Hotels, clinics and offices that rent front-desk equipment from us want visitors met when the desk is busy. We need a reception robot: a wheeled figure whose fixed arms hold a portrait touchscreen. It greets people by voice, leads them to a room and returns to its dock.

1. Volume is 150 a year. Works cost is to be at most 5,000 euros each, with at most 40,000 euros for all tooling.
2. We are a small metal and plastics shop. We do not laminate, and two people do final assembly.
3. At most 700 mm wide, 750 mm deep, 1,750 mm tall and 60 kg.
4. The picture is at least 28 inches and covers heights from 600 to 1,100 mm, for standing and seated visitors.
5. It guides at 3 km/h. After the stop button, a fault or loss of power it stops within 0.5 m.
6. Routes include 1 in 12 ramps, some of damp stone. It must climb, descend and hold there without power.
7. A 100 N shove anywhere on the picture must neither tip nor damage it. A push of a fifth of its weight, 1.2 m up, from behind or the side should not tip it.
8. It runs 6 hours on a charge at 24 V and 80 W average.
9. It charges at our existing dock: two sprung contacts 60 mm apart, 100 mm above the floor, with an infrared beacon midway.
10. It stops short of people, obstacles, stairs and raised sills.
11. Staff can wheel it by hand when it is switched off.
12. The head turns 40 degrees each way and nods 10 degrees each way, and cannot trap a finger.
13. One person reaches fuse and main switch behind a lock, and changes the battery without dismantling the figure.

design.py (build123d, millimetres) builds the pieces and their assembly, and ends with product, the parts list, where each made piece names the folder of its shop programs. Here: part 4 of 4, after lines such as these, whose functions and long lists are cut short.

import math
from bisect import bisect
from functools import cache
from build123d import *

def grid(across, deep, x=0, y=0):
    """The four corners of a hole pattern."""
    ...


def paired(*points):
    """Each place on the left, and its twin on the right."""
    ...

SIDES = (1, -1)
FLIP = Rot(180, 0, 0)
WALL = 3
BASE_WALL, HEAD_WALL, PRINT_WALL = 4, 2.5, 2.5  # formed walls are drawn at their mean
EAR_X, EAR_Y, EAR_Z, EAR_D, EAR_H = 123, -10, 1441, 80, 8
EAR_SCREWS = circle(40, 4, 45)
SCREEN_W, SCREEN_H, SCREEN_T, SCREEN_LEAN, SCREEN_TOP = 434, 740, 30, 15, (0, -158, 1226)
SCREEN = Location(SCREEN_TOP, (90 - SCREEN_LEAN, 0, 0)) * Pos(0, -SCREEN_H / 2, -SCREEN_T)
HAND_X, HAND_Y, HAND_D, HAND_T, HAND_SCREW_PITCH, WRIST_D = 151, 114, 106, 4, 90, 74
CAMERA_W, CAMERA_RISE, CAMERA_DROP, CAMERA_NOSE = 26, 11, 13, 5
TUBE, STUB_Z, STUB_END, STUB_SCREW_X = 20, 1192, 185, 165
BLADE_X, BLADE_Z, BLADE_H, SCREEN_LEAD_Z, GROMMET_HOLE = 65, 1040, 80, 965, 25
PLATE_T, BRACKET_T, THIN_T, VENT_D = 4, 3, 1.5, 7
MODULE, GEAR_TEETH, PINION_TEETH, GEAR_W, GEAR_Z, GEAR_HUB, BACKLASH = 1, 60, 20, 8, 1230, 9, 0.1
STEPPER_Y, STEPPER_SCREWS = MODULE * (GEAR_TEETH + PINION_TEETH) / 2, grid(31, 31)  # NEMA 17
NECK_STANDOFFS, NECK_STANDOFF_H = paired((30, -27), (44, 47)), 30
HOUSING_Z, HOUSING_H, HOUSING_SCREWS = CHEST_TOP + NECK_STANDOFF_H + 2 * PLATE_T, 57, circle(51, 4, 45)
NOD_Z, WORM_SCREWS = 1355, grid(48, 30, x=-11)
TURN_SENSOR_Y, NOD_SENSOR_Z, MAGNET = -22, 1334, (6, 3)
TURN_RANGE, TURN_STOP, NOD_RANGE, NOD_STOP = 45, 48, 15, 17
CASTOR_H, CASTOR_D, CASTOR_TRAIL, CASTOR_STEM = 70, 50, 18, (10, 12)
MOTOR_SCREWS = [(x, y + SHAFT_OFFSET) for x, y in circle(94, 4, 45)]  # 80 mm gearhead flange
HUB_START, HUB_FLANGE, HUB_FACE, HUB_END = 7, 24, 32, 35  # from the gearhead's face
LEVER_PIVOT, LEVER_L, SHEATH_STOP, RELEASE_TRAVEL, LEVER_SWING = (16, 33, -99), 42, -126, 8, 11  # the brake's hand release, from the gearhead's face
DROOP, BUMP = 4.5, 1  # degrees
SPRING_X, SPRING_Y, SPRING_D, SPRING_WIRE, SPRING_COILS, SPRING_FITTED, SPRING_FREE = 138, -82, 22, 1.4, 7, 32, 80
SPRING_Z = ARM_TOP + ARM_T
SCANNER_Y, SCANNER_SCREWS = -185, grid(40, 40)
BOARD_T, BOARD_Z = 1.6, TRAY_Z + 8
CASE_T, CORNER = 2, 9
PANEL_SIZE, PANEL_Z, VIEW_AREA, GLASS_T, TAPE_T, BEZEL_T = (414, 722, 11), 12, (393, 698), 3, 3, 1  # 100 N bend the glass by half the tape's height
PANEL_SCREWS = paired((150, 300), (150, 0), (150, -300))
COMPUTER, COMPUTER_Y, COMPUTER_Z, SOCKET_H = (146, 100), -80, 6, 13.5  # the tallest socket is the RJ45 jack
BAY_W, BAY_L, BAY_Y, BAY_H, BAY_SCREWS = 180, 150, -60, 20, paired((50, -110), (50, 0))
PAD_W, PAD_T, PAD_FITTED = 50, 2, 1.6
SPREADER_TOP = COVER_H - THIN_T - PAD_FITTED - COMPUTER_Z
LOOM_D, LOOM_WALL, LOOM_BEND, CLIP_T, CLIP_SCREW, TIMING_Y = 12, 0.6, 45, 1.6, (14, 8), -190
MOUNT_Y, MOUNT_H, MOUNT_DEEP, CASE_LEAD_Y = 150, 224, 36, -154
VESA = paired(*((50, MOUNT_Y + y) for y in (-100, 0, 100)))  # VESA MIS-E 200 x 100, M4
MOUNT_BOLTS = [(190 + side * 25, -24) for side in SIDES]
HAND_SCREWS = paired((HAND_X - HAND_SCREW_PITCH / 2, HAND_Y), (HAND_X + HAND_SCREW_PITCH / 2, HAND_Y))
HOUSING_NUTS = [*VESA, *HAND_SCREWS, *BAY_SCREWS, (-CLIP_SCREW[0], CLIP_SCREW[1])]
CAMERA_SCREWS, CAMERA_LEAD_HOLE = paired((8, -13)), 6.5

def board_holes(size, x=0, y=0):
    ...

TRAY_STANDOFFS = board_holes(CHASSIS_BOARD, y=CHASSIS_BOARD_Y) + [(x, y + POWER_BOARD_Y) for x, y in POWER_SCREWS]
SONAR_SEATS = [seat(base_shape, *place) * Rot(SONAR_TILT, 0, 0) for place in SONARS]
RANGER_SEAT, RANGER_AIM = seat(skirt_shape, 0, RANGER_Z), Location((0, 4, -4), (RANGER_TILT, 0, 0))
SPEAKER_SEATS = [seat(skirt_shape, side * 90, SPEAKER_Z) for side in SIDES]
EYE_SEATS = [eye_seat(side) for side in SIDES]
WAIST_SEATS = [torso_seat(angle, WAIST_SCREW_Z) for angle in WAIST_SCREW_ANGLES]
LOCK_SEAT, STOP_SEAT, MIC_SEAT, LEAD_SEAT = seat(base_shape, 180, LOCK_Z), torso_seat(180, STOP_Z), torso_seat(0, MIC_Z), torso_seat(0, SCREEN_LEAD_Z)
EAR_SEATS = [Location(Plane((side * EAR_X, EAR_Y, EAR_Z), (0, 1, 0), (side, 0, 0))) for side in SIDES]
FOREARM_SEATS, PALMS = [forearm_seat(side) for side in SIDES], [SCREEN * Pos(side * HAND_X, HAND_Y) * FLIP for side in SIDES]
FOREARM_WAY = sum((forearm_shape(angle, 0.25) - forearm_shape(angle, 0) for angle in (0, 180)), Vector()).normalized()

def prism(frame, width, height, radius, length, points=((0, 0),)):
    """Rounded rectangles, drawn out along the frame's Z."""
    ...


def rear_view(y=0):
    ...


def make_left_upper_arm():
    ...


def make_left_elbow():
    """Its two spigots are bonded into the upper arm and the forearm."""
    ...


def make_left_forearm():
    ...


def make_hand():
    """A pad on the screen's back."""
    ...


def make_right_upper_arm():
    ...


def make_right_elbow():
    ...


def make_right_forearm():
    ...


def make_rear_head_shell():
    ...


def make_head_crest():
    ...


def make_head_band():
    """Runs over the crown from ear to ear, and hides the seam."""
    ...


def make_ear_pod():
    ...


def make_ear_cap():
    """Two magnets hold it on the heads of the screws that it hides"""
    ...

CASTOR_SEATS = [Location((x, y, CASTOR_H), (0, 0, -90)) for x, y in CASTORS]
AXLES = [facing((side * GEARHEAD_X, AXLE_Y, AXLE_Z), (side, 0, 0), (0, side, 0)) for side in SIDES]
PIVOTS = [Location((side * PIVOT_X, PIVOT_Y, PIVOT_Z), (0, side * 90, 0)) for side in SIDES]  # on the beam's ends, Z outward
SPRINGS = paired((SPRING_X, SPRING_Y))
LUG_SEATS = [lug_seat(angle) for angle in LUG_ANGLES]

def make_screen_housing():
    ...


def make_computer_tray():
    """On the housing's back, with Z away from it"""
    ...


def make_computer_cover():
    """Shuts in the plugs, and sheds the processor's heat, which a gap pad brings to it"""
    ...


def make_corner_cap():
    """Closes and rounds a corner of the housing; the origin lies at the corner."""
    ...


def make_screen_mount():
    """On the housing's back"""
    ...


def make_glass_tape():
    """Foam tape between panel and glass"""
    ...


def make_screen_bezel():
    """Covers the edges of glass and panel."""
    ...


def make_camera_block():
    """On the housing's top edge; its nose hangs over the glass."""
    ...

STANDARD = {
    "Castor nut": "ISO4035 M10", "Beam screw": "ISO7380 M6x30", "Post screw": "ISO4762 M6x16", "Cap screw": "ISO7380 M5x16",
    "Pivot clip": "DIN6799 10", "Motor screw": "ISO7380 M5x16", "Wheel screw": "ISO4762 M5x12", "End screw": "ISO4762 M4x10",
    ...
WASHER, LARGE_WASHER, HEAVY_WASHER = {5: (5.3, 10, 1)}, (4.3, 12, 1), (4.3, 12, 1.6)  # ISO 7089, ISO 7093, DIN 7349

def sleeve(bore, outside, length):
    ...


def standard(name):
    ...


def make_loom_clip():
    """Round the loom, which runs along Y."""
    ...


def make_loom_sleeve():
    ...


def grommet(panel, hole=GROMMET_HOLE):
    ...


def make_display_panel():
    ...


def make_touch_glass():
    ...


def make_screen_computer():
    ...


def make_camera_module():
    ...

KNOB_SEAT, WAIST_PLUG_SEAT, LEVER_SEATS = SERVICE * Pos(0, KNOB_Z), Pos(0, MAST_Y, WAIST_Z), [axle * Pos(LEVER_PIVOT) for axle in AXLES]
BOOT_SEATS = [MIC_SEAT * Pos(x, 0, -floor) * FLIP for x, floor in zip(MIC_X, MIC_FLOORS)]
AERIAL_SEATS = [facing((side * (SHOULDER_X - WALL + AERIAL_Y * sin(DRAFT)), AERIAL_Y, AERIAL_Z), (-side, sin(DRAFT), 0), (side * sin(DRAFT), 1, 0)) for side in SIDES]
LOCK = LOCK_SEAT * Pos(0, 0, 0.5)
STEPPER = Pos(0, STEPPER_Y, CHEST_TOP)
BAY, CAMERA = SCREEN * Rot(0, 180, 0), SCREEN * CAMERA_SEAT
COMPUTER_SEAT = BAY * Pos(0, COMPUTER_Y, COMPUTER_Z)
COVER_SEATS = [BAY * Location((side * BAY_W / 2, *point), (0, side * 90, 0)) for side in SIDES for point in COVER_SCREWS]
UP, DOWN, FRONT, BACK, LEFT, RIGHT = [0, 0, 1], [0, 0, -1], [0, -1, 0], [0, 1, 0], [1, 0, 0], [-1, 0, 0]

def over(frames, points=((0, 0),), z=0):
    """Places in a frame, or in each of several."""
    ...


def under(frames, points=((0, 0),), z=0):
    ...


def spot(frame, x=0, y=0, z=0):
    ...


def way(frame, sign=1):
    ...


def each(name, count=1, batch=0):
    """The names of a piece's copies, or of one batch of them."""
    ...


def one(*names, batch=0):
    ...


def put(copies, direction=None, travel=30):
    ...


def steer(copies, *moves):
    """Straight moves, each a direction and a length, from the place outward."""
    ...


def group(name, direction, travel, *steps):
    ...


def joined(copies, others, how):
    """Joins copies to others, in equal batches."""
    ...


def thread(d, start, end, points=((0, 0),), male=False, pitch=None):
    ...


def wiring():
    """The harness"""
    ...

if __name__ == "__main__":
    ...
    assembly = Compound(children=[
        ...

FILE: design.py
        Location() * make_rear_head_shell(),  # Rear head shell-1
        Location() * make_head_crest(),  # Head crest-1
        Location() * make_head_band(),  # Head band-1
        *[place * make_ear_pod() for place in EAR_SEATS],  # Ear pod
        *[place * standard("Ear screw") for place in over(EAR_SEATS, EAR_SCREWS, PRINT_WALL)],  # Ear screw
        *[place * make_ear_cap() for place in over(EAR_SEATS, z=EAR_H - 2)],  # Ear cap
        *[place * standard("Ear magnet") for place in over(EAR_SEATS, EAR_SCREWS[::2], EAR_H - MAGNET[1])],  # Ear magnet
        SCREEN * make_screen_housing(),  # Screen housing-1
        *[place * Rot(0, 0, turn) * make_corner_cap() for place, turn in zip(over(SCREEN, grid(SCREEN_W, SCREEN_H)), (180, 270, 90, 0))],  # Corner cap
        *[place * standard("Housing nut") for place in over(SCREEN, HOUSING_NUTS, CASE_T)],  # Housing nut
        BAY * make_computer_tray(),  # Computer tray-1
        *[place * standard("Bay screw") for place in over(BAY, BAY_SCREWS, THIN_T)],  # Bay screw
        *[place * standard("Cover nut") for place in under(COVER_SEATS, z=-THIN_T)],  # Cover nut
        *[place * standard("Computer standoff") for place in over(COMPUTER_SEAT, board_holes(COMPUTER), -COMPUTER_Z)],  # Computer standoff
        COMPUTER_SEAT * make_screen_computer(),  # Screen computer-1
        *[place * standard("Computer screw") for place in over(COMPUTER_SEAT, board_holes(COMPUTER), BOARD_T)],  # Computer screw
        COMPUTER_SEAT * Pos(0, 0, SPREADER_TOP) * prism(Location(), PAD_W, PAD_W, 1, PAD_T),  # Gap pad-1
        Location() * make_loom_sleeve(),  # Loom sleeve-1
        BAY * Pos(0, CLIP_SCREW[1], THIN_T) * make_loom_clip(),  # Loom clip-1
        BAY * Pos(*CLIP_SCREW, THIN_T + 2 * CLIP_T) * standard("Clip screw"),  # Clip screw-1
        BAY * make_computer_cover(),  # Computer cover-1
        *[place * standard("Cover screw") for place in over(COVER_SEATS, z=THIN_T + 0.2)],  # Cover screw
        SCREEN * Pos(0, CASE_LEAD_Y) * FLIP * grommet(CASE_T),  # Screen grommet-1
        SCREEN * Pos(0, 0, PANEL_Z) * make_display_panel(),  # Display panel-1
        *[place * standard("Panel screw") for place in under(SCREEN, PANEL_SCREWS)],  # Panel screw
        SCREEN * Pos(0, 0, PANEL_Z + PANEL_SIZE[2]) * make_glass_tape(),  # Glass tape-1
        SCREEN * Pos(0, 0, SCREEN_T - BEZEL_T - GLASS_T) * make_touch_glass(),  # Touch glass-1
        SCREEN * Pos(0, 0, SCREEN_T - BEZEL_T) * make_screen_bezel(),  # Screen bezel-1
        *[place * standard("Camera nut") for place in under(CAMERA, CAMERA_SCREWS, -CASE_T)],  # Camera nut
        CAMERA * make_camera_block(),  # Camera block-1
        CAMERA * Pos(0, 2.5 - SCREEN_T - CAMERA_NOSE) * make_camera_module(),  # Camera module-1
        *[place * standard("Camera screw") for place in over(CAMERA, CAMERA_SCREWS, CAMERA_RISE - 6)],  # Camera screw
        SCREEN * make_screen_mount(),  # Screen mount-1
        *[SCREEN * Location((side * (BLADE_X - BRACKET_T), *bolt), (0, -side * 90, 0)) * standard("Mount nut") for side in SIDES for bolt in MOUNT_BOLTS],  # Mount nut
        *[place * standard("Mount screw") for place in under(SCREEN, VESA, -BRACKET_T)],  # Mount screw
        *[SCREEN * Location((side * (BLADE_X + BRACKET_T), *bolt), (0, side * 90, 0)) * standard("Mount bolt") for side in SIDES for bolt in MOUNT_BOLTS],  # Mount bolt
        Location() * make_left_upper_arm(),  # Left upper arm-1
        Location() * make_left_elbow(),  # Left elbow-1
        FOREARM_SEATS[0] * make_left_forearm(),  # Left forearm-1
        Location() * make_right_upper_arm(),  # Right upper arm-1
        Location() * make_right_elbow(),  # Right elbow-1
        FOREARM_SEATS[1] * make_right_forearm(),  # Right forearm-1
        *[place * make_hand() for place in PALMS],  # Hand
        *[place * standard("Shoulder screw") for place in over(rear_view(TUBE / 2 + WALL), paired((-STUB_SCREW_X, STUB_Z)))],  # Shoulder screw
        *[place * sleeve(*HEAVY_WASHER) for place in under(SCREEN, HAND_SCREWS, -HAND_T)],  # Hand washer
        *[place * standard("Hand screw") for place in under(SCREEN, HAND_SCREWS, -HAND_T - HEAVY_WASHER[2])],  # Hand screw
    ])

    WHITE, SILVER, BLACK = "#f4f4f0 paint", "#a9abae paint", "black paint"
    made = [
        ("ABS", WHITE, "Base shell", "Rear lobe", "Torso front", "Torso back", "Face shell", "Rear head shell"),
        ("PA6", WHITE, "Skirt", "Left upper arm", "Right upper arm"),
        ("PA12", WHITE, "Hatch", "Waist ring", "Left forearm", "Right forearm", "Hand", "Head crest", "Eye socket", "Ear pod", "Camera block", "Corner cap"),
        ("PA12", SILVER, "Skirt band", "Left elbow", "Right elbow", "Neck collar", "Neck guard", "Head band", "Ear cap", "Ranger bezel"),
        ("PA12", "#a9abae plastic", "Sensor window"),
        ("PA12", BLACK, "Sonar bezel", "Face mount", "Speaker mount"),
        ("PA12", "white plastic", "Hatch frame", "Dock block", "Shell lug", "Lobe flange", "Left seam strip", "Right seam strip", "Microphone carrier", "Ear block"),
        ("acrylic", "#8f86ff plastic", "Eye lens"),
        ("acrylic", "black plastic", "Pupil"),
        ("ABS", "black plastic", "Battery guard"),
        ("foam", "black foam", "Glass tape", "Battery mat"),
        ("mild steel S235", BLACK, "Chassis plate", "Left swing arm", "Right swing arm", "Arm sleeve", "Pivot beam", "Frame foot", "Frame leg", "Frame tie", "Service panel", "Waist plate",
         "Chest foot", "Chest post", "Chest plate", "Shoulder bar", "Shoulder plate"),
        ("mild steel S235", WHITE, "Left screen bracket", "Right screen bracket"),
        ("mild steel S235", "zinc steel", "Battery strap", "Battery angle", "Electronics tray", "Limit plate", "Neck yoke"),
        ("aluminium 5052-H32", WHITE, "Screen housing", "Screen mount", "Computer cover"),
        ("aluminium 5052-H32", BLACK, "Screen bezel", "Scanner baffle"),
        ("aluminium 5052-H32", "aluminium", "Head cradle", "Neck plate", "Computer tray"),
        ("aluminium 6061-T6", "aluminium", "Spring cap", "Tray pillar", "Front shell post", "Back shell post", "Neck housing", "Nod hub", "Idler hub"),
        ("steel C45", "blackened steel", "Pivot pin", "Wheel hub", "Neck spindle", "Nod pin"),
        ("free-cutting steel 11SMnPb30", "zinc steel", "Spring post"),
        ("aluminium 7075-T6", "aluminium", "Neck gear"),
        ("brass C360", "brass", "Neck pinion", "Dock contact"),
        ("spring steel", "steel", "Wheel spring"),
        ("FR4", "green", "Chassis board", "Power board", "Neck board", "Microphone board", "Eye board"),
    ]
    bought = {  # each part's material, finish, grams and threads
        "swivel castor, 50 mm grey rubber wheel, 70 high, 18 offset, stem M10 x 12, 40 kg": {
            "Castor stem": ("steel", "zinc steel", 36, thread(CASTOR_STEM[0], 0, CASTOR_STEM[1], male=True)), "Castor fork": ("steel", "black paint", 76), "Castor wheel": ("rubber", "dark grey rubber", 33)},
        "flanged plain bush 12 x 14 x 15, flange 20, plastic": {"Pivot bush": ("PA6", "dark grey plastic", 1.1)},
        "brushless DC gear motor 24 V 60 W, 80 mm frame, 25:1, 120 rpm, 3.9 N m, with encoder and spring-applied brake 24 V 5 W, 0.1 N m, with hand release and its microswitch": {
            "Gearmotor": ("steel", "dark grey paint", 2300, thread(5, 0, -12, MOTOR_SCREWS)), "Gearmotor shaft": ("steel", "steel", 55, thread(4, HUB_END - 0.5, HUB_END - 11.5)),
            "Brake lever": ("steel", "zinc steel", 9)},
        "pull knob with twist lock, M12 bush, for two Bowden cables": {
            "Release body": ("brass", "nickel", 22, thread(12, 0, -12, male=True, pitch=1)), "Release knob": ("PA6", "red plastic", 10)},
        "round-ended shaft key 3 x 3 x 16": {"Key": ("steel C45", "steel", 1.1)},
        "large or penny washer ISO7093 M4, 12 x 1, zinc steel": {"End washer": ("steel", "zinc steel", 0.8)},
        "heavy washer DIN 7349 M4, 4.3 x 12 x 1.6, zinc steel": {name: ("steel", "zinc steel", 1.2) for name in ("Hand washer", "Lug washer", "Neck washer")},
        "spring lock washer M4, DIN 7980, square section, 4.1 x 7 x 1.2": {"End lock washer": ("spring steel", "zinc steel", 0.2)},
        "spring lock washer M8, DIN 7980, square section, 8.1 x 12.7 x 2": {"Foot washer": ("spring steel", "zinc steel", 1.2)},
        "drive wheel 150 x 45, rubber on aluminium, 80 kg": {"Wheel rim": ("aluminium", "aluminium", 230), "Tyre": ("rubber", "black rubber", 400)},
        "laser scanner (lidar) 5 V 2.5 W, 25 m": {"Laser scanner": ("ABS", "black plastic", 190, thread(3, 0, 6, SCANNER_SCREWS))},
        "infrared drop sensor 5 V 20 mA": {"Drop sensor": ("ABS", "black plastic", 6)},
        "time-of-flight range sensor module 5 V 100 mA, 8 x 8 zones, 45 degree field": {"Floor ranger": ("FR4", "black plastic", 1)},
        "lithium-ion battery pack 24 V 20 Ah with common-port protection board and thermistor": {"Battery": ("lithium cells", "blue plastic", 3300)},
        "round rocker switch, hole 23, on-off, 16 A 250 V": {"Main switch": ("PA6", "black plastic", 8)},
        "panel fuse holder 5 x 20, M12, with 15 A fuse": {"Fuse holder": ("PA6", "black plastic", 7, thread(12, 0, -10, male=True, pitch=1))},
        "DC charging socket 5.5 x 2.5 with M12 bush and break contact, 30 V 5 A": {"Charge socket": ("brass", "nickel", 7, thread(12, 0, -14, male=True, pitch=1))},
        "keyed panel connector pair, 20 ways, 3 mm pitch, 5 A, with latch": {"Shell plug": ("PA6", "black plastic", 8)},
        "keyed panel connector pair, 8 ways, 3 mm pitch, 5 A, with latch": {"Skirt plug": ("PA6", "black plastic", 4)},
        "keyed panel connector pair, 24 ways, 3 mm pitch, 8 A, with latch and strain relief, 3 mm panel": {"Trunk plug": ("PA6", "black plastic", 10)},
        "keyed panel connector pair, 24 ways, 3 mm pitch, 8 A, with latch and strain relief, 4 mm panel": {"Waist plug": ("PA6", "black plastic", 10)},
        "electret microphone capsule 6 x 2.2, 2 V 0.5 mA, with leads": {"Microphone": ("aluminium", "aluminium", 0.2)},
        "rubber holder for a 6 x 2.2 capsule, 8 x 3.4": {"Microphone boot": ("silicone", "black rubber", 0.1)},
        "self-adhesive Wi-Fi antenna 2.4 and 5 GHz, 40 x 10, on a 1.13 coax lead with U.FL plug": {"Aerial": ("FR4", "black plastic", 3)},
        "panel nut M12 x 1, 14 across flats": {"Panel nut": ("brass", "nickel", 1.4, thread(12, 0, 3, pitch=1))},
        "brushless motor driver module 24 V 10 A": {"Motor driver": ("aluminium", "black paint", 170)},
        "navigation computer module 5 V 5 W with IMU": {"Navigation module": ("aluminium", "aluminium", 140)},
        "DC converter 24 V to 12 V, 10 A": {"Converter": ("aluminium", "aluminium", 130)},
        "ultrasonic range sensor 5 V 15 mA, two 16 mm transducers": {"Sonar": ("aluminium", "dark grey paint", 9)},
        "24 GHz radar person sensor 5 V 20 mA": {"Person sensor": ("FR4", "black plastic", 10)},
        "infrared docking receiver 5 V 5 mA": {"Dock receiver": ("PC", "black plastic", 2)},
        "tubular cam lock M16 x 16 with a straight 30 mm cam": {
            "Lock barrel": ("zinc", "chrome", 12, thread(16, 0, -16, male=True, pitch=1)), "Lock plug": ("zinc", "chrome", 12),
            "Lock cam": ("steel", "zinc steel", 6), "Lock nut": ("steel", "zinc steel", 2, thread(16, 0, 2.5, pitch=1))},
        "loudspeaker 2.5 inch, square frame, 4 ohm 5 W": {"Speaker": ("steel", "black paint", 138)},
        "USB voice module 5 V 1 W for four microphones, with beam forming and echo cancelling": {"Voice module": ("FR4", "green plastic", 11)},
        "aluminium spacer, plain, M3 x 6": {"Board spacer": ("aluminium", "aluminium", 0.3)},
        "stepper motor NEMA 17, 40 long, 1.7 A, 0.42 N m, with socket": {"Turn motor": ("steel", "black paint", 276, thread(3, 0, -4.5, STEPPER_SCREWS)), "Turn motor shaft": ("steel", "steel", 8)},
        "brass spacer pillar M4 x 30, tapped both ends": {"Neck standoff": ("brass", "brass", 9, thread(4, 0, 10) + thread(4, NECK_STANDOFF_H, NECK_STANDOFF_H - 10))},
        "external retaining ring for a 20 mm shaft, 1.2 thick": {"Spindle circlip": ("spring steel", "blackened steel", 1.5)},
        "hardened dowel pin 4 m6 x 20, steel, ISO 8734": {"Limit pin": ("hardened steel", "steel", 2)},
        "hardened dowel pin 4 m6 x 10, steel, ISO 8734": {"Short dowel": ("hardened steel", "steel", 1)},
        "Hall proximity sensor M6 x 0.75, 5 V 10 mA": {"Home sensor": ("brass", "nickel", 5, thread(6, 0, -28, male=True, pitch=0.75))},
        "latching emergency stop switch, 22 mm, 40 mm mushroom, 2 NC, 24 V 3 A": {
            "Stop button body": ("PA6", "yellow plastic", 14, thread(22, -0.5, -13, male=True, pitch=1.5)), "Stop button head": ("PA6", "red plastic", 14),
            "Stop button nut": ("PA6", "black plastic", 4, thread(22, 0, 6, pitch=1.5)), "Stop button contacts": ("PA6", "black plastic", 17)},
        "worm gear motor 24 V 10 rpm, 3.5 N m, 58 x 40, shaft 8 mm, with Hall encoder": {
            "Nod motor": ("steel", "zinc steel", 400, thread(4, 0, -6, WORM_SCREWS)), "Nod motor shaft": ("steel", "steel", 19)},
        "rubber grommet 25 x 20, 3 mm panel": {"Torso grommet": ("rubber", "black rubber", 2)},
        "cable grommet for a 12 mm hole, 1.5 mm panel": {"Baffle grommet": ("rubber", "black rubber", 1)},
        "cable grommet for a 25 mm hole, 4 mm panel": {"Frame grommet": ("rubber", "black rubber", 2)},
        "rubber grommet 25 x 20, 2 mm panel": {"Screen grommet": ("rubber", "black rubber", 2)},
        "Android computer board 12 V 15 W with Wi-Fi on two U.FL sockets, 2 x 5 W amplifier and heat spreader": {"Screen computer": ("FR4", "green plastic", 230)},
        "thermal gap pad 50 x 50 x 2, 3 W/m K, adhesive on one side": {"Gap pad": ("silicone", "grey rubber", 14)},
        "self-closing braided cable sleeve, 12 mm, 200 long": {"Loom sleeve": ("PET", "black plastic", 3)},
        "heavy-duty nylon cable clip for a 12 mm loom, band 10 x 1.6, M4": {"Loom clip": ("pa66", "black plastic", 1.2)},
        "LCD panel 31.5 inch, 1080 x 1920, 12 V 35 W, with touch controller": {
            "Display panel": ("glass", "#cfe6f5 plastic", 4000, thread(4, CASE_T - PANEL_Z, CASE_T - PANEL_Z + 9, PANEL_SCREWS))},
        "USB camera module 5 V 1 W, 2 megapixel": {"Camera module": ("FR4", "black plastic", 2)},
        "toughened touch glass 31.5 inch, 3 mm": {"Touch glass": ("glass", "clear", 2350)},
    }
    pieces = {name: {"folder": name.lower().replace(" ", "_"), "material": material, "finish": finish} for material, finish, *names in made for name in names}
    pieces |= {name: {"bought": unit, **dict(zip(("material", "finish", "grams", "threads"), data))} for unit, parts in bought.items() for name, data in parts.items()}
    pieces |= {name: {"bought": size} for name, size in (STANDARD | {"Sensor nut": "ISO4035 M6x0.75"}).items()}
    pieces |= {f"{name} bearing {ring} ring": {"bought": f"BEARING {size}"} for name, size in (("Neck", 6004), ("Nod", 688)) for ring in ("inner", "outer")}

    HANDS = [(0, "left", LEFT), (1, "right", RIGHT)]
    bodies = {
        "base": [],
        "neck": one("Neck spindle", "Spindle circlip", "Neck gear", "Gear set screw", "Home magnet", "Limit plate", "Neck yoke", "Nod motor", "Nod pin", "Nod pin screw", "Nod bearing inner ring")
        + one("Home sensor", "Sensor nut", batch=1) + each("Neck bearing inner ring", 2) + each("Yoke screw", 4) + each("Nod motor screw", 4),
        "pinion": one("Turn motor shaft", "Neck pinion", "Pinion set screw"),
        "head": one("Head cradle", "Nod motor shaft", "Nod hub", "Hub set screw", "Idler hub", "Nod bearing outer ring", "Face shell", "Rear head shell", "Head band", "Head crest", "Face mount")
        + ["Home magnet-2", "Short dowel-3"] + each("Hub screw", 6) + each("Ear screw", 8) + [copy for name in ("Face insert", "Face screw", "Eye board screw", "Ear magnet") for copy in each(name, 4)]
        + [copy for name in ("Eye socket", "Eye lens", "Pupil", "Eye board", "Ear block", "Ear pod", "Ear cap") for copy in each(name, 2)],
        "stop button": one("Stop button head"),
        "release knob": one("Release knob"),
        "hatch": one("Hatch", "Lock barrel", "Lock nut"),
        "lock cam": one("Lock plug", "Lock cam"),
    }
    joints = [
        {"name": "head turn", "type": "hinge", "on": "base", "moves": "neck", "at": [0, 0, HOUSING_Z], "axis": UP, "range": [-TURN_RANGE, TURN_RANGE]},
        {"name": "turn pinion", "type": "hinge", "on": "base", "moves": "pinion", "at": spot(STEPPER), "axis": UP},
        {"name": "head nod", "type": "hinge", "on": "neck", "moves": "head", "at": [0, 0, NOD_Z], "axis": LEFT, "range": [-NOD_RANGE, NOD_RANGE]},
        {"name": "emergency stop", "type": "slide", "on": "base", "moves": "stop button", "at": spot(STOP_SEAT), "axis": way(STOP_SEAT, -1), "range": [0, 5], "holds_by": one("Stop button body", "Stop button head")},
        {"name": "brake release", "type": "slide", "on": "base", "moves": "release knob", "at": spot(KNOB_SEAT), "axis": BACK, "range": [0, RELEASE_TRAVEL], "holds_by": one("Release body", "Release knob")},
        {"name": "hatch", "type": "slide", "on": "base", "moves": "hatch", "at": spot(LOCK), "axis": BACK, "range": [0, 170], "comes_out": True, "after": {"hatch lock": 90}},
        {"name": "hatch lock", "type": "hinge", "on": "hatch", "moves": "lock cam", "at": spot(LOCK), "axis": way(LOCK), "range": [0, 90], "holds_by": one("Lock barrel", "Lock plug")},
    ]
    stops = [{"joint": "emergency stop", "at": 5, "between": one("Stop button head", "Stop button body")}]
    couples = [{"follows": "turn pinion", "drive": "head turn", "ratio": -GEAR_TEETH / PINION_TEETH, "between": one("Neck pinion", "Neck gear")}]
    # Service. Two lug screws free the rear lobe, which is laid aside on its leads; two more screws free the rear angle, and the battery slides out of its straps.
    # Fuse, main switch, brake release and the body's three plugs lie behind the hatch. With the rear lobe off, these plugs pulled, and six lug screws and four foot bolts
    # taken out from below, the whole body lifts 300 off the chassis in one piece, and bares the drives, the scanner and every board.
    # With the torso's back off, the chest parts from the frame at the waist plug. Every lead to the screen unplugs under the computer cover.
    order = [put(one("Chassis plate"))]
    for k, place in enumerate(CASTOR_SEATS):
        fork, wheel = f"castor fork {k + 1}", f"castor wheel {k + 1}"
        bodies |= {fork: one("Castor fork", batch=k), wheel: one("Castor wheel", batch=k)}
        joints += [{"name": f"castor swivel {k + 1}", "type": "hinge", "on": "base", "moves": fork, "at": spot(place), "axis": UP},
                   {"name": wheel, "type": "hinge", "on": fork, "moves": wheel, "at": spot(place, -CASTOR_TRAIL, 0, CASTOR_D / 2 - CASTOR_H), "axis": LEFT}]
        order.append(put(one("Castor stem", "Castor fork", "Castor wheel", batch=k), DOWN))
    order += [put(each("Castor nut", 4), UP), *group("beam with pins", DOWN, 40, put(one("Pivot beam")), *(put(one("Pivot pin", batch=k), outside, 40) for k, _, outside in HANDS)), put(each("Beam screw", 4), DOWN, 40)]
    for k, hand, outside in HANDS:
        arm, inside = f"{hand.title()} swing arm-1", HANDS[1 - k][2]
        bodies |= {f"{hand} arm": [arm, *one("Gearmotor", "Arm sleeve", batch=k), *each("Motor screw", 4, k), *each("Pivot bush", 2, k)], f"{hand} brake lever": one("Brake lever", batch=k),
                   f"{hand} wheel": one("Gearmotor shaft", "Key", "Wheel hub", "End washer", "End lock washer", "End screw", "Wheel rim", "Tyre", batch=k) + each("Wheel screw", 4, k)}
        joints += [{"name": f"{hand} suspension", "type": "hinge", "on": "base", "moves": f"{hand} arm", "at": spot(PIVOTS[k]), "axis": RIGHT, "range": [-DROOP, BUMP]},  # below 0 the wheel follows a dip in the floor
                   {"name": f"{hand} wheel", "type": "hinge", "on": f"{hand} arm", "moves": f"{hand} wheel", "at": spot(AXLES[k]), "axis": LEFT},
                   {"name": f"{hand} brake lever", "type": "hinge", "on": f"{hand} arm", "moves": f"{hand} brake lever", "at": spot(LEVER_SEATS[k]), "axis": (FRONT, BACK)[k], "range": [0, LEVER_SWING]}]
        couples.append({"follows": f"{hand} brake lever", "drive": "brake release", "ratio": LEVER_SWING / RELEASE_TRAVEL, "cable": True})
        stops += [{"joint": f"{hand} suspension", "at": end, "between": [arm, *one(name, batch=k)]} for end, name in ((-DROOP, "Spring post"), (BUMP, "Spring cap"))]
        order += group(
            f"{hand} drive", outside, 200, put([arm]), put(one("Arm sleeve", batch=k), inside), *(put([copy], end) for copy, end in zip(each("Pivot bush", 2, k), (inside, outside))),
            put(one("Gearmotor", "Gearmotor shaft", "Brake lever", batch=k), inside, 130), put(each("Motor screw", 4, k), outside),
            put(one("Key", batch=k), (BACK, FRONT)[k], 10), *(put(one(name, batch=k), outside, 40) for name in ("Wheel hub", "End washer", "End lock washer", "End screw")),
            put(one("Wheel rim", "Tyre", batch=k), outside, 60), put(each("Wheel screw", 4, k), outside), put(one("Spring post", batch=k), DOWN, 60))
    lugs = lambda which: [step for k in which for step in group(f"lug {k + 1}", way(LUG_SEATS[k] * Rot(0, -90, 0)), 20, put(one("Shell lug", batch=k)), put(one("Lug insert", batch=k), DOWN))]
    sonars = lambda which: [put(one(name, batch=k), way(SONAR_SEATS[k], -1)) for k in which for name in ("Sonar bezel", "Sonar")]

    order += [
        *(put([copy], end) for copy, end in zip(each("Pivot clip", 2), (UP, DOWN))), put(each("Post screw", 2), DOWN), put(each("Wheel spring", 2), UP, 40), put(each("Spring cap", 2), UP), put(each("Cap screw", 2), UP),
        put(one("Scanner baffle"), UP, 80), put(each("Baffle screw", 4), UP), put(each("Baffle grommet", 3), FRONT),
        put(one("Laser scanner"), UP, 60), put(each("Scanner screw", 4), DOWN),
        put(each("Drop sensor", 2), UP), put(each("Drop sensor screw", 4), UP), put(["Drop sensor-3"], DOWN), put(each("Drop sensor screw", 2, 2), DOWN),
        put(["Battery mat-1", "Battery angle-2"], UP), put(one("Battery guard"), UP), put(each("Battery strap", 2), UP, 110), put(each("Battery screw", 4) + each("Battery screw", 2, 3), UP),
        put(each("Tray pillar", 4), UP), put(each("Pillar screw", 4), DOWN),
        *group("electronics", UP, 60, put(one("Electronics tray")), put(each("Tray standoff", len(TRAY_STANDOFFS)) + each("Tray nut", 8), DOWN),
               put(one("Navigation module", "Converter") + each("Motor driver", 2), UP), put(each("Unit screw", 8), UP)),
        put(each("Tray screw", 2), UP), put(one("Chassis board", "Power board"), UP), put(each("Board screw", len(TRAY_STANDOFFS)), UP),
        *group("panel", UP, 60, put(one("Service panel")), put(one("Trunk plug", "Skirt plug", "Shell plug"), UP),
               put(one("Main switch", "Fuse holder", "Charge socket"), BACK, 40), put(one("Release body", "Release knob"), BACK, 40), put(each("Panel nut", 3), FRONT, 40)),
        put(each("Tray screw", 2, 1), UP),
        *group("lower frame", UP, 300, put(one("Waist plate")), put(each("Chest nut", 4), DOWN), put(each("Frame leg", 4), DOWN), put(each("Frame foot", 4), DOWN),
               *(put([copy], end) for copy, end in zip(each("Frame tie", 2), (RIGHT, LEFT))), put(one("Waist plug"), UP)),
        put(each("Foot washer", 4), DOWN), put(each("Foot bolt", 4), DOWN),
        *group("base cover", UP, 820, put(one("Base shell")), *lugs(range(6)), *sonars(range(3)),
               put(one("Sensor window"), BACK), put(one("Person sensor"), BACK), put(each("Person sensor screw", 2), BACK), put(one("Hatch frame"), FRONT), put(one("Lobe flange"), FRONT),
               put(one("Hatch"), BACK), put(one("Lock barrel", "Lock plug"), way(LOCK)), put(one("Lock nut"), way(LOCK, -1)), put(one("Lock cam"), way(LOCK, -1))),
        put(each("Lug washer", 6), DOWN), put(each("Lug screw", 6), DOWN), put(one("Skirt band"), UP, 470),
        *group("skirt with speakers", UP, 460, put(one("Skirt")),
               *(step for k, place in enumerate(SPEAKER_SEATS) for step in (
                   {"group": f"speaker {k + 1}", "steps": [put(each("Speaker mount", 1, k)), put(each("Speaker", 1, k), way(place, -1)), put(each("Speaker screw", 4, k), way(place, -1), 50)]},
                   steer([f"@speaker {k + 1}"], (way(place, -1), 80), (DOWN, 200)))),
               *group("ranger", way(RANGER_SEAT), 30, put(one("Ranger bezel")), put(one("Floor ranger"), way(RANGER_SEAT * RANGER_AIM, -1)))),
        put(one("Waist ring"), UP), put(each("Waist screw", 4), UP),
        *group("chest", UP, 60, put(one("Chest foot")), put(each("Chest post", 2), UP), put(one("Shoulder plate"), UP),
               *group("chest plate with nuts", FRONT, 30, put(one("Chest plate")), put(each("Bracket nut", 4), BACK)),
               *(put(one("Shoulder bar", batch=k), outside) for k, _, outside in HANDS),
               put(each("Neck standoff", 4) + one("Frame grommet"), UP), put(each("Standoff screw", 4), DOWN), put(one("Home sensor"), UP), put(one("Sensor nut"), UP),
               put(one("Turn motor", "Turn motor shaft"), DOWN), put(each("Stepper screw", 4), UP), put(one("Neck pinion"), UP), put(one("Pinion set screw"), BACK)),
        *(steer(each("Chest bolt", 2, k), (UP, 50), (end, 120)) for k, end in enumerate((FRONT, BACK))),
        *group("neck bearing unit", UP, 40, put(one("Neck housing")), put(one("Limit pin"), UP), put(each("Short dowel", 2), DOWN),
               *(put(one("Neck bearing outer ring", "Neck bearing inner ring", batch=k), end) for k, end in enumerate((DOWN, UP))),
               put(one("Neck spindle"), UP, 100), put(one("Spindle circlip"), DOWN), put(one("Neck plate"), DOWN), put(each("Housing screw", 4), DOWN),
               put(one("Neck gear"), DOWN), put(one("Gear set screw"), FRONT), put(one("Home magnet"), DOWN)),
        put(each("Neck washer", 4), UP), put(each("Standoff screw", 4, 1), UP),
        put(each("Board spacer", 4), BACK), put(one("Neck board"), BACK, 60), put(each("Neck board screw", 4), BACK),
        put(each("Board spacer", 4, 1), FRONT), put(one("Voice module"), FRONT), put(each("Voice screw", 4), FRONT),
        put(one("Left screen bracket", "Right screen bracket", "Front shell post"), FRONT), put(each("Bracket bolt", 4), FRONT),
        put(one("Back shell post", "Shell post screw"), BACK), put(["Shell post screw-2"], FRONT),
        *group("chest cover", FRONT, 220, put(one("Torso front")), put(one("Torso grommet"), way(LEAD_SEAT)), put(one("Left seam strip"), RIGHT), put(one("Right seam strip"), LEFT),
               *(put([copy], way(place), 15) for copy, place in zip(each("Aerial", 2), AERIAL_SEATS)), put(one("Microphone carrier"), way(MIC_SEAT, -1), 15),
               *(step for k, place in enumerate(BOOT_SEATS) for step in group(f"microphone {k + 1}", way(place), 15, put(one("Microphone boot", batch=k)), put(one("Microphone", batch=k), way(place), 10))),
               *(put(copies, way(MIC_SEAT, -1), 15) for copies in (one("Microphone board"), each("Microphone screw", 2)))),
        *group("back cover", BACK, 140, put(one("Torso back")), put(one("Stop button body", "Stop button head"), way(STOP_SEAT)),
               put(one("Stop button nut"), way(STOP_SEAT, -1)), put(one("Stop button contacts"), way(STOP_SEAT, -1))),
        *(put([copy], end) for copy, end in zip(each("Torso screw", 2), (FRONT, BACK))),
        *(put([copy], way(place)) for copy, place in zip(each("Hem screw", 4), WAIST_SEATS)),
        put(one("Neck collar"), UP, 60), *(put([copy], end) for copy, end in zip(each("Collar screw", 2), (FRONT, BACK))),
        put(one("Limit plate"), UP), put(one("Neck yoke"), UP), put(each("Yoke screw", 4), UP), put(one("Nod pin"), RIGHT), put(one("Nod pin screw"), LEFT, 15),
        steer(one("Nod motor", "Nod motor shaft"), (RIGHT, 15.5), (BACK, 60)), put(each("Nod motor screw", 4), LEFT),
        put(["Home sensor-2"], RIGHT), put(["Sensor nut-2"], RIGHT),
        *group("nod hub with stop", LEFT, 30, put(one("Nod hub")), put(["Short dowel-3"], RIGHT)), put(one("Hub set screw"), BACK),
        *group("idler", RIGHT, 30, put(one("Idler hub")), put(one("Nod bearing outer ring", "Nod bearing inner ring"), LEFT)),
        put(one("Head cradle"), FRONT, 80), put(["Home magnet-2"], RIGHT), *(put(each("Hub screw", 3, k), outside) for k, _, outside in HANDS),
        *(put([copy], end, 80) for copy, end in zip(each("Neck guard", 2), (FRONT, BACK))), put(each("Guard screw", 4), UP, 110),
        *group("face", FRONT, 140, put(one("Face shell")), put(one("Face mount") + each("Ear block", 2), BACK, 120), put(each("Face insert", 4), BACK),
               *(put(copies, way(place, sign), 15) for k, place in enumerate(EYE_SEATS)
                 for copies, sign in ((each("Eye socket", 1, k), -1), (each("Eye lens", 1, k), 1), (each("Pupil", 1, k), 1), (each("Eye board", 1, k), -1), (each("Eye board screw", 2, k), -1)))),
        put(each("Face screw", 4), BACK), put(one("Rear head shell"), BACK, 140), put(one("Head band", "Head crest"), UP, 120),
        *(put(copies, outside) for k, _, outside in HANDS for copies in (each("Ear pod", 1, k), each("Ear screw", 4, k))),
        *(step for k, hand, outside in HANDS for step in group(f"{hand} ear cap", outside, 30, put(each("Ear cap", 1, k)), put(each("Ear magnet", 2, k), HANDS[1 - k][2]))),
        put(one("Loom sleeve"), way(LEAD_SEAT)),
        *group("touchscreen", FRONT, 80, put(one("Screen housing")), put(each("Housing nut", len(HOUSING_NUTS)) + each("Corner cap", 4), way(SCREEN), 40), put(each("Camera nut", 2), way(CAMERA, -1)),
               put(one("Screen grommet"), way(BAY)), put(one("Display panel"), way(SCREEN), 40), put(each("Panel screw", 6), way(BAY)),
               *(put(one(name), way(SCREEN)) for name in ("Glass tape", "Touch glass", "Screen bezel")),
               *group("camera", way(CAMERA), 30, put(one("Camera block")), steer(one("Camera module"), (way(SCREEN, -1), 3), (way(CAMERA, -1), 30))), put(each("Camera screw", 2), way(CAMERA)),
               *group("mount with nuts", way(SCREEN, -1), 30, put(one("Screen mount")), *(put(each("Mount nut", 2, k), inside) for k, inside in enumerate((RIGHT, LEFT)))),
               put(each("Mount screw", 6), way(BAY)),
               *group("tray with nuts", way(BAY), 30, put(one("Computer tray")), put(each("Computer standoff", 4), way(SCREEN)), *(put([copy], way(place, -1)) for copy, place in zip(each("Cover nut", 4), COVER_SEATS))),
               *(put(copies, way(BAY)) for copies in (each("Bay screw", 4), one("Screen computer"), each("Computer screw", 4), one("Gap pad")))),
    ]
    for k, hand, outside in HANDS:
        upper, elbow, forearm = (one(f"{hand.title()} {name}") for name in ("upper arm", "elbow", "forearm"))
        order += [put(each("Mount bolt", 2, k), outside), *group(f"{hand} limb", outside, 160, put(elbow), put(upper, UP), put(forearm, [SIDES[k] * FOREARM_WAY.X, FOREARM_WAY.Y, FOREARM_WAY.Z]), put(one("Hand", batch=k), way(SCREEN)))]
    order += [
        put(each("Shoulder screw", 2), BACK, 50), *(steer(each(name, 4), (way(BAY), 11), (way(CAMERA), 320)) for name in ("Hand washer", "Hand screw")),
        steer(one("Loom clip"), (way(CAMERA, -1), 16), (way(BAY), 40)), put(one("Clip screw"), way(BAY)),
        steer(one("Computer cover"), (way(BAY), 30), (way(CAMERA, -1), 60), (LEFT, 320)), *(put([copy], way(place)) for copy, place in zip(each("Cover screw", 4), COVER_SEATS)),
        put(one("Battery"), BACK, 200), steer(one("Battery angle"), (UP, 10), (BACK, 80)), put(each("Battery screw", 2, 2), UP),
        *group("battery cover", BACK, 100, put(one("Rear lobe")), *lugs((6, 7)), *sonars((3, 4)),
               put(one("Dock block"), FRONT), put(each("Dock contact", 2), BACK), put(each("Contact washer", 2) + one("Dock receiver"), FRONT), put(each("Contact nut", 2), FRONT)),
        put(each("Lug washer", 2, 3), DOWN), put(each("Lug screw", 2, 3), DOWN),
    ]

    # Machine screws and set screws without a lock washer go in with medium threadlocker, which isn't listed
    joins = [
        *joined(each("Frame leg", 4), each("Frame foot", 4), "weld"), *joined(each("Frame leg", 4), one("Waist plate"), "weld"),
        *joined([f"Frame leg-{k}" for k in (1, 3, 2, 4)], each("Frame tie", 2), "weld"), *joined(each("Arm sleeve", 2), one("Left swing arm", "Right swing arm"), "weld"),
        *(join for name in ("Chest foot", "Chest plate", "Shoulder plate") for join in joined(each("Chest post", 2), one(name), "weld")),
        *joined(each("Shoulder bar", 2), each("Chest post", 2), "weld"),
        *joined(each("Pivot bush", 4), each("Arm sleeve", 2), "press"), *joined(each("Pivot pin", 2), one("Pivot beam"), "press"), *joined(each("Pivot clip", 2), each("Pivot pin", 2), "snap"),
        *joined(each("Tray standoff", len(TRAY_STANDOFFS)) + each("Tray nut", 8), one("Electronics tray"), "press"),
        *joined(each("Housing nut", len(HOUSING_NUTS)) + each("Camera nut", 2), one("Screen housing"), "press"),
        *joined(each("Computer standoff", 4) + each("Cover nut", 4), one("Computer tray"), "press"), [*one("Loom clip", "Loom sleeve"), "clamp"],
        *joined(each("Short dowel", 3), one("Neck housing", "Nod hub"), "glue"), *joined(each("Aerial", 2), one("Torso front"), "glue"),
        *joined(each("Microphone boot", 4), one("Microphone carrier"), "press"), *joined(one("Main switch", "Trunk plug", "Skirt plug", "Shell plug"), one("Service panel"), "snap"),
        *joined(each("Chest nut", 4) + each("Bracket nut", 4) + each("Mount nut", 4), one("Waist plate", "Chest plate", "Screen mount"), "press"),
        *joined(each("Baffle grommet", 3), one("Scanner baffle"), "snap"), *joined(one("Waist plug", "Frame grommet"), one("Waist plate", "Shoulder plate"), "snap"),
        *joined(each("Lug insert", 8), each("Shell lug", 8), "press"), *joined(each("Face insert", 4), one("Face mount"), "press"),  # knurled and set in hot
        *joined(each("Neck bearing outer ring", 2), one("Neck housing"), "press"), *joined(each("Neck bearing inner ring", 2), one("Neck spindle"), "press"),
        [*one("Nod bearing outer ring", "Idler hub"), "press"], [*one("Nod bearing inner ring", "Nod pin"), "press"], [*one("Limit pin", "Neck housing"), "glue"],
        *([*one(*pair), "snap"] for pair in (("Spindle circlip", "Neck spindle"), ("Torso grommet", "Torso front"), ("Screen grommet", "Screen housing"))),
        *joined(each("Shell lug", 6) + each("Sonar bezel", 3) + one("Sensor window", "Lobe flange", "Hatch frame", "Skirt band"), one("Base shell"), "glue"),
        *joined(each("Shell lug", 2, 3) + each("Sonar bezel", 5)[3:] + one("Dock block"), one("Rear lobe"), "glue"), *joined(one("Left seam strip", "Right seam strip"), one("Torso front"), "glue"),
        *joined(each("Sonar", 5), each("Sonar bezel", 5), "glue"), *joined(each("Speaker mount", 2) + one("Ranger bezel"), one("Skirt"), "glue"), [*one("Floor ranger", "Ranger bezel"), "glue"],
        *joined(each("Eye socket", 2) + each("Ear block", 2) + one("Face mount", "Head band"), one("Face shell"), "glue"), [*one("Head crest", "Rear head shell"), "glue"],
        *joined(each("Eye lens", 2), each("Eye socket", 2), "glue"), *joined(each("Pupil", 2), each("Eye lens", 2), "glue"), *joined(each("Hand", 2), one("Left forearm", "Right forearm"), "glue"),
        *joined(each("Ear magnet", 4), each("Ear cap", 2), "glue"), *joined(each("Ear magnet", 4), each("Ear screw", 8), "magnet"), *joined(each("Corner cap", 4), one("Screen housing"), "glue"),
        *joined(each("Home magnet", 2), one("Neck gear", "Head cradle"), "glue"),
        *joined(one("Left upper arm", "Left forearm", "Right upper arm", "Right forearm"), one("Left elbow", "Right elbow"), "glue"),
        *([*one(*pair), "glue"] for pair in (("Battery mat", "Chassis plate"), ("Battery guard", "Battery mat"), ("Dock receiver", "Dock block"), ("Microphone carrier", "Torso front"),
                                             ("Glass tape", "Display panel"), ("Touch glass", "Glass tape"), ("Screen bezel", "Touch glass"), ("Camera module", "Camera block"), ("Gap pad", "Screen computer"))),
    ]

    product = {
        "name": "Reception robot with touchscreen",
        "yearly": 150,
        "pieces": pieces,
        "bodies": bodies,
        "joins": joins,
        "joints": joints,
        "stops": stops,
        "couples": couples,
        "springs": [{"copy": f"Wheel spring-{k + 1}", "from": [f"{hand} arm", [*SPRINGS[k], SPRING_Z]], "to": ["base", [*SPRINGS[k], SPRING_Z + SPRING_FITTED]]} for k, hand, _ in HANDS],
        "rolls": {"along": FRONT, "wheels": [["left wheel", "Tyre-1"], ["right wheel", "Tyre-2"], *([f"castor wheel {k}", f"Castor wheel-{k}"] for k in (1, 2, 3, 4))]},  # it also steers, and turns on the spot
        "drives": [
            *({"joint": f"{hand} wheel", "by": one("Gearmotor", "Gearmotor shaft", batch=k), "rated": 3.9, "peak": 5.1, "speed": 720, "brake": True} for k, hand, _ in HANDS),
            {"joint": "head turn", "by": one("Turn motor", "Turn motor shaft"), "rated": 0.7, "peak": 1, "speed": 90},
            {"joint": "head nod", "by": one("Nod motor", "Nod motor shaft"), "rated": 3.5, "peak": 3.5, "speed": 60},
        ],
        # Rails
        #   24 V, 15 A: battery > fuse > main switch > power board.
        #   Charging, 3 A, with the main switch on: dock contacts or charge socket > a diode each > MOSFET > current sensor > fuse > the pack's common port. The chassis board reads both
        #     inlets' volts, the current and the pack's thermistor: it docks again if no current flows, and opens the MOSFET when the pack is full, too warm or too cold, and before it leaves.
        #   24 V drives, 12 A peak: through two relays in series to both wheel drivers and the neck board. Each coil has its own contact of the stop button (yellow) and its own transistor.
        #     The chassis board reads both contacts, and either takes the drivers' enable away through a gate. The relays close only after a reset on the screen, once 10 ohms have filled
        #     the drives' capacitors and the link between them has been found dead. A plug in the charge socket, or a brake released by hand, breaks both coils' return.
        #   12 V, 5 A from a 10 A converter > screen computer (red and black, 1 mm2, up the trunk and through the sleeve) > display panel, touch glass and amplifier.
        #   5 V, 3 A: power board > chassis board, navigation module, scanner and the base's sensors. The neck board makes its own 5 V, 0.5 A, for its sensors and the eyes.
        # Motors, sensors and their leads. A sheathed lead holds all the cores of its plug; plugs and service slack aren't drawn
        #   The trunk, from trunk plug to waist plug: 24 V and serial for the neck, 12 V, Ethernet, both stop contacts and both speakers, 19 cores.
        #   Wheel gearmotors, 3.8 A, 5 A limit: a 10 A driver each (black), commanded by the chassis board, which reads their encoders (grey) and ramps at 0.6 m/s2,
        #   Brakes, 24 V 0.2 A each, and their levers' switches (red): fed through the stop button, switched on the power board. Without current they stop the robot with 67 N
        #     in 0.27 m; on damp stone (friction 0.3) the tyres give 57 N, and 0.31 m. The knob behind the hatch, pulled and turned, lifts both by cable, and the robot can be wheeled.
        #   Turn stepper, 1 A a phase, 1.4 A at most: A4988 on the neck board. Nod motor, limited to its rated 0.64 A, and its encoder: DRV8871 there, through the spindle. Its worm holds the head.
        #   Two home sensors and the two eye boards: neck board. Five sonars, floor ranger, three drop sensors, person sensor and dock receiver: chassis board.
        #     The ranger watches the floor to 1.1 m ahead of the castors, and at a step or a sill the brakes fall; the drop sensors guard slow turns and docking.
        #   Scanner > navigation module > chassis board (serial) and screen computer (blue, Ethernet). Speakers, camera and both aerials (coax): screen computer.
        #   Microphones and their lamp (screened, grey) > voice module > screen computer (USB, which also brings it the speakers' signal).
        "cables": wiring(),
        "order": order,
        "show": [
            {"light": True, "seconds": 0.4},
            {"move": {"roll": 600}, "seconds": 1.8},
            {"move": {"head turn": 40}, "seconds": 0.8},
            {"move": {"head turn": -40}, "seconds": 1.3},
            {"move": {"head turn": 0, "head nod": -10}, "seconds": 0.8},
            {"move": {"head nod": 15}, "seconds": 0.7},
            {"move": {"head nod": 0}, "seconds": 0.5},
        ],
        "spec": {
            "grams": 45000,
            "size": [620, None, 1550], "volts": 24, "watts": 80, "run_hours": 6,
            "loads": [{"on": "Touch glass-1", "newtons": 100, "way": way(SCREEN, -1), "at": spot(SCREEN, 0, up * VIEW_AREA[1] / 2, SCREEN_T - BEZEL_T)} for up in (-1, 0, 1)],  # a shove, at any height
        },
    }
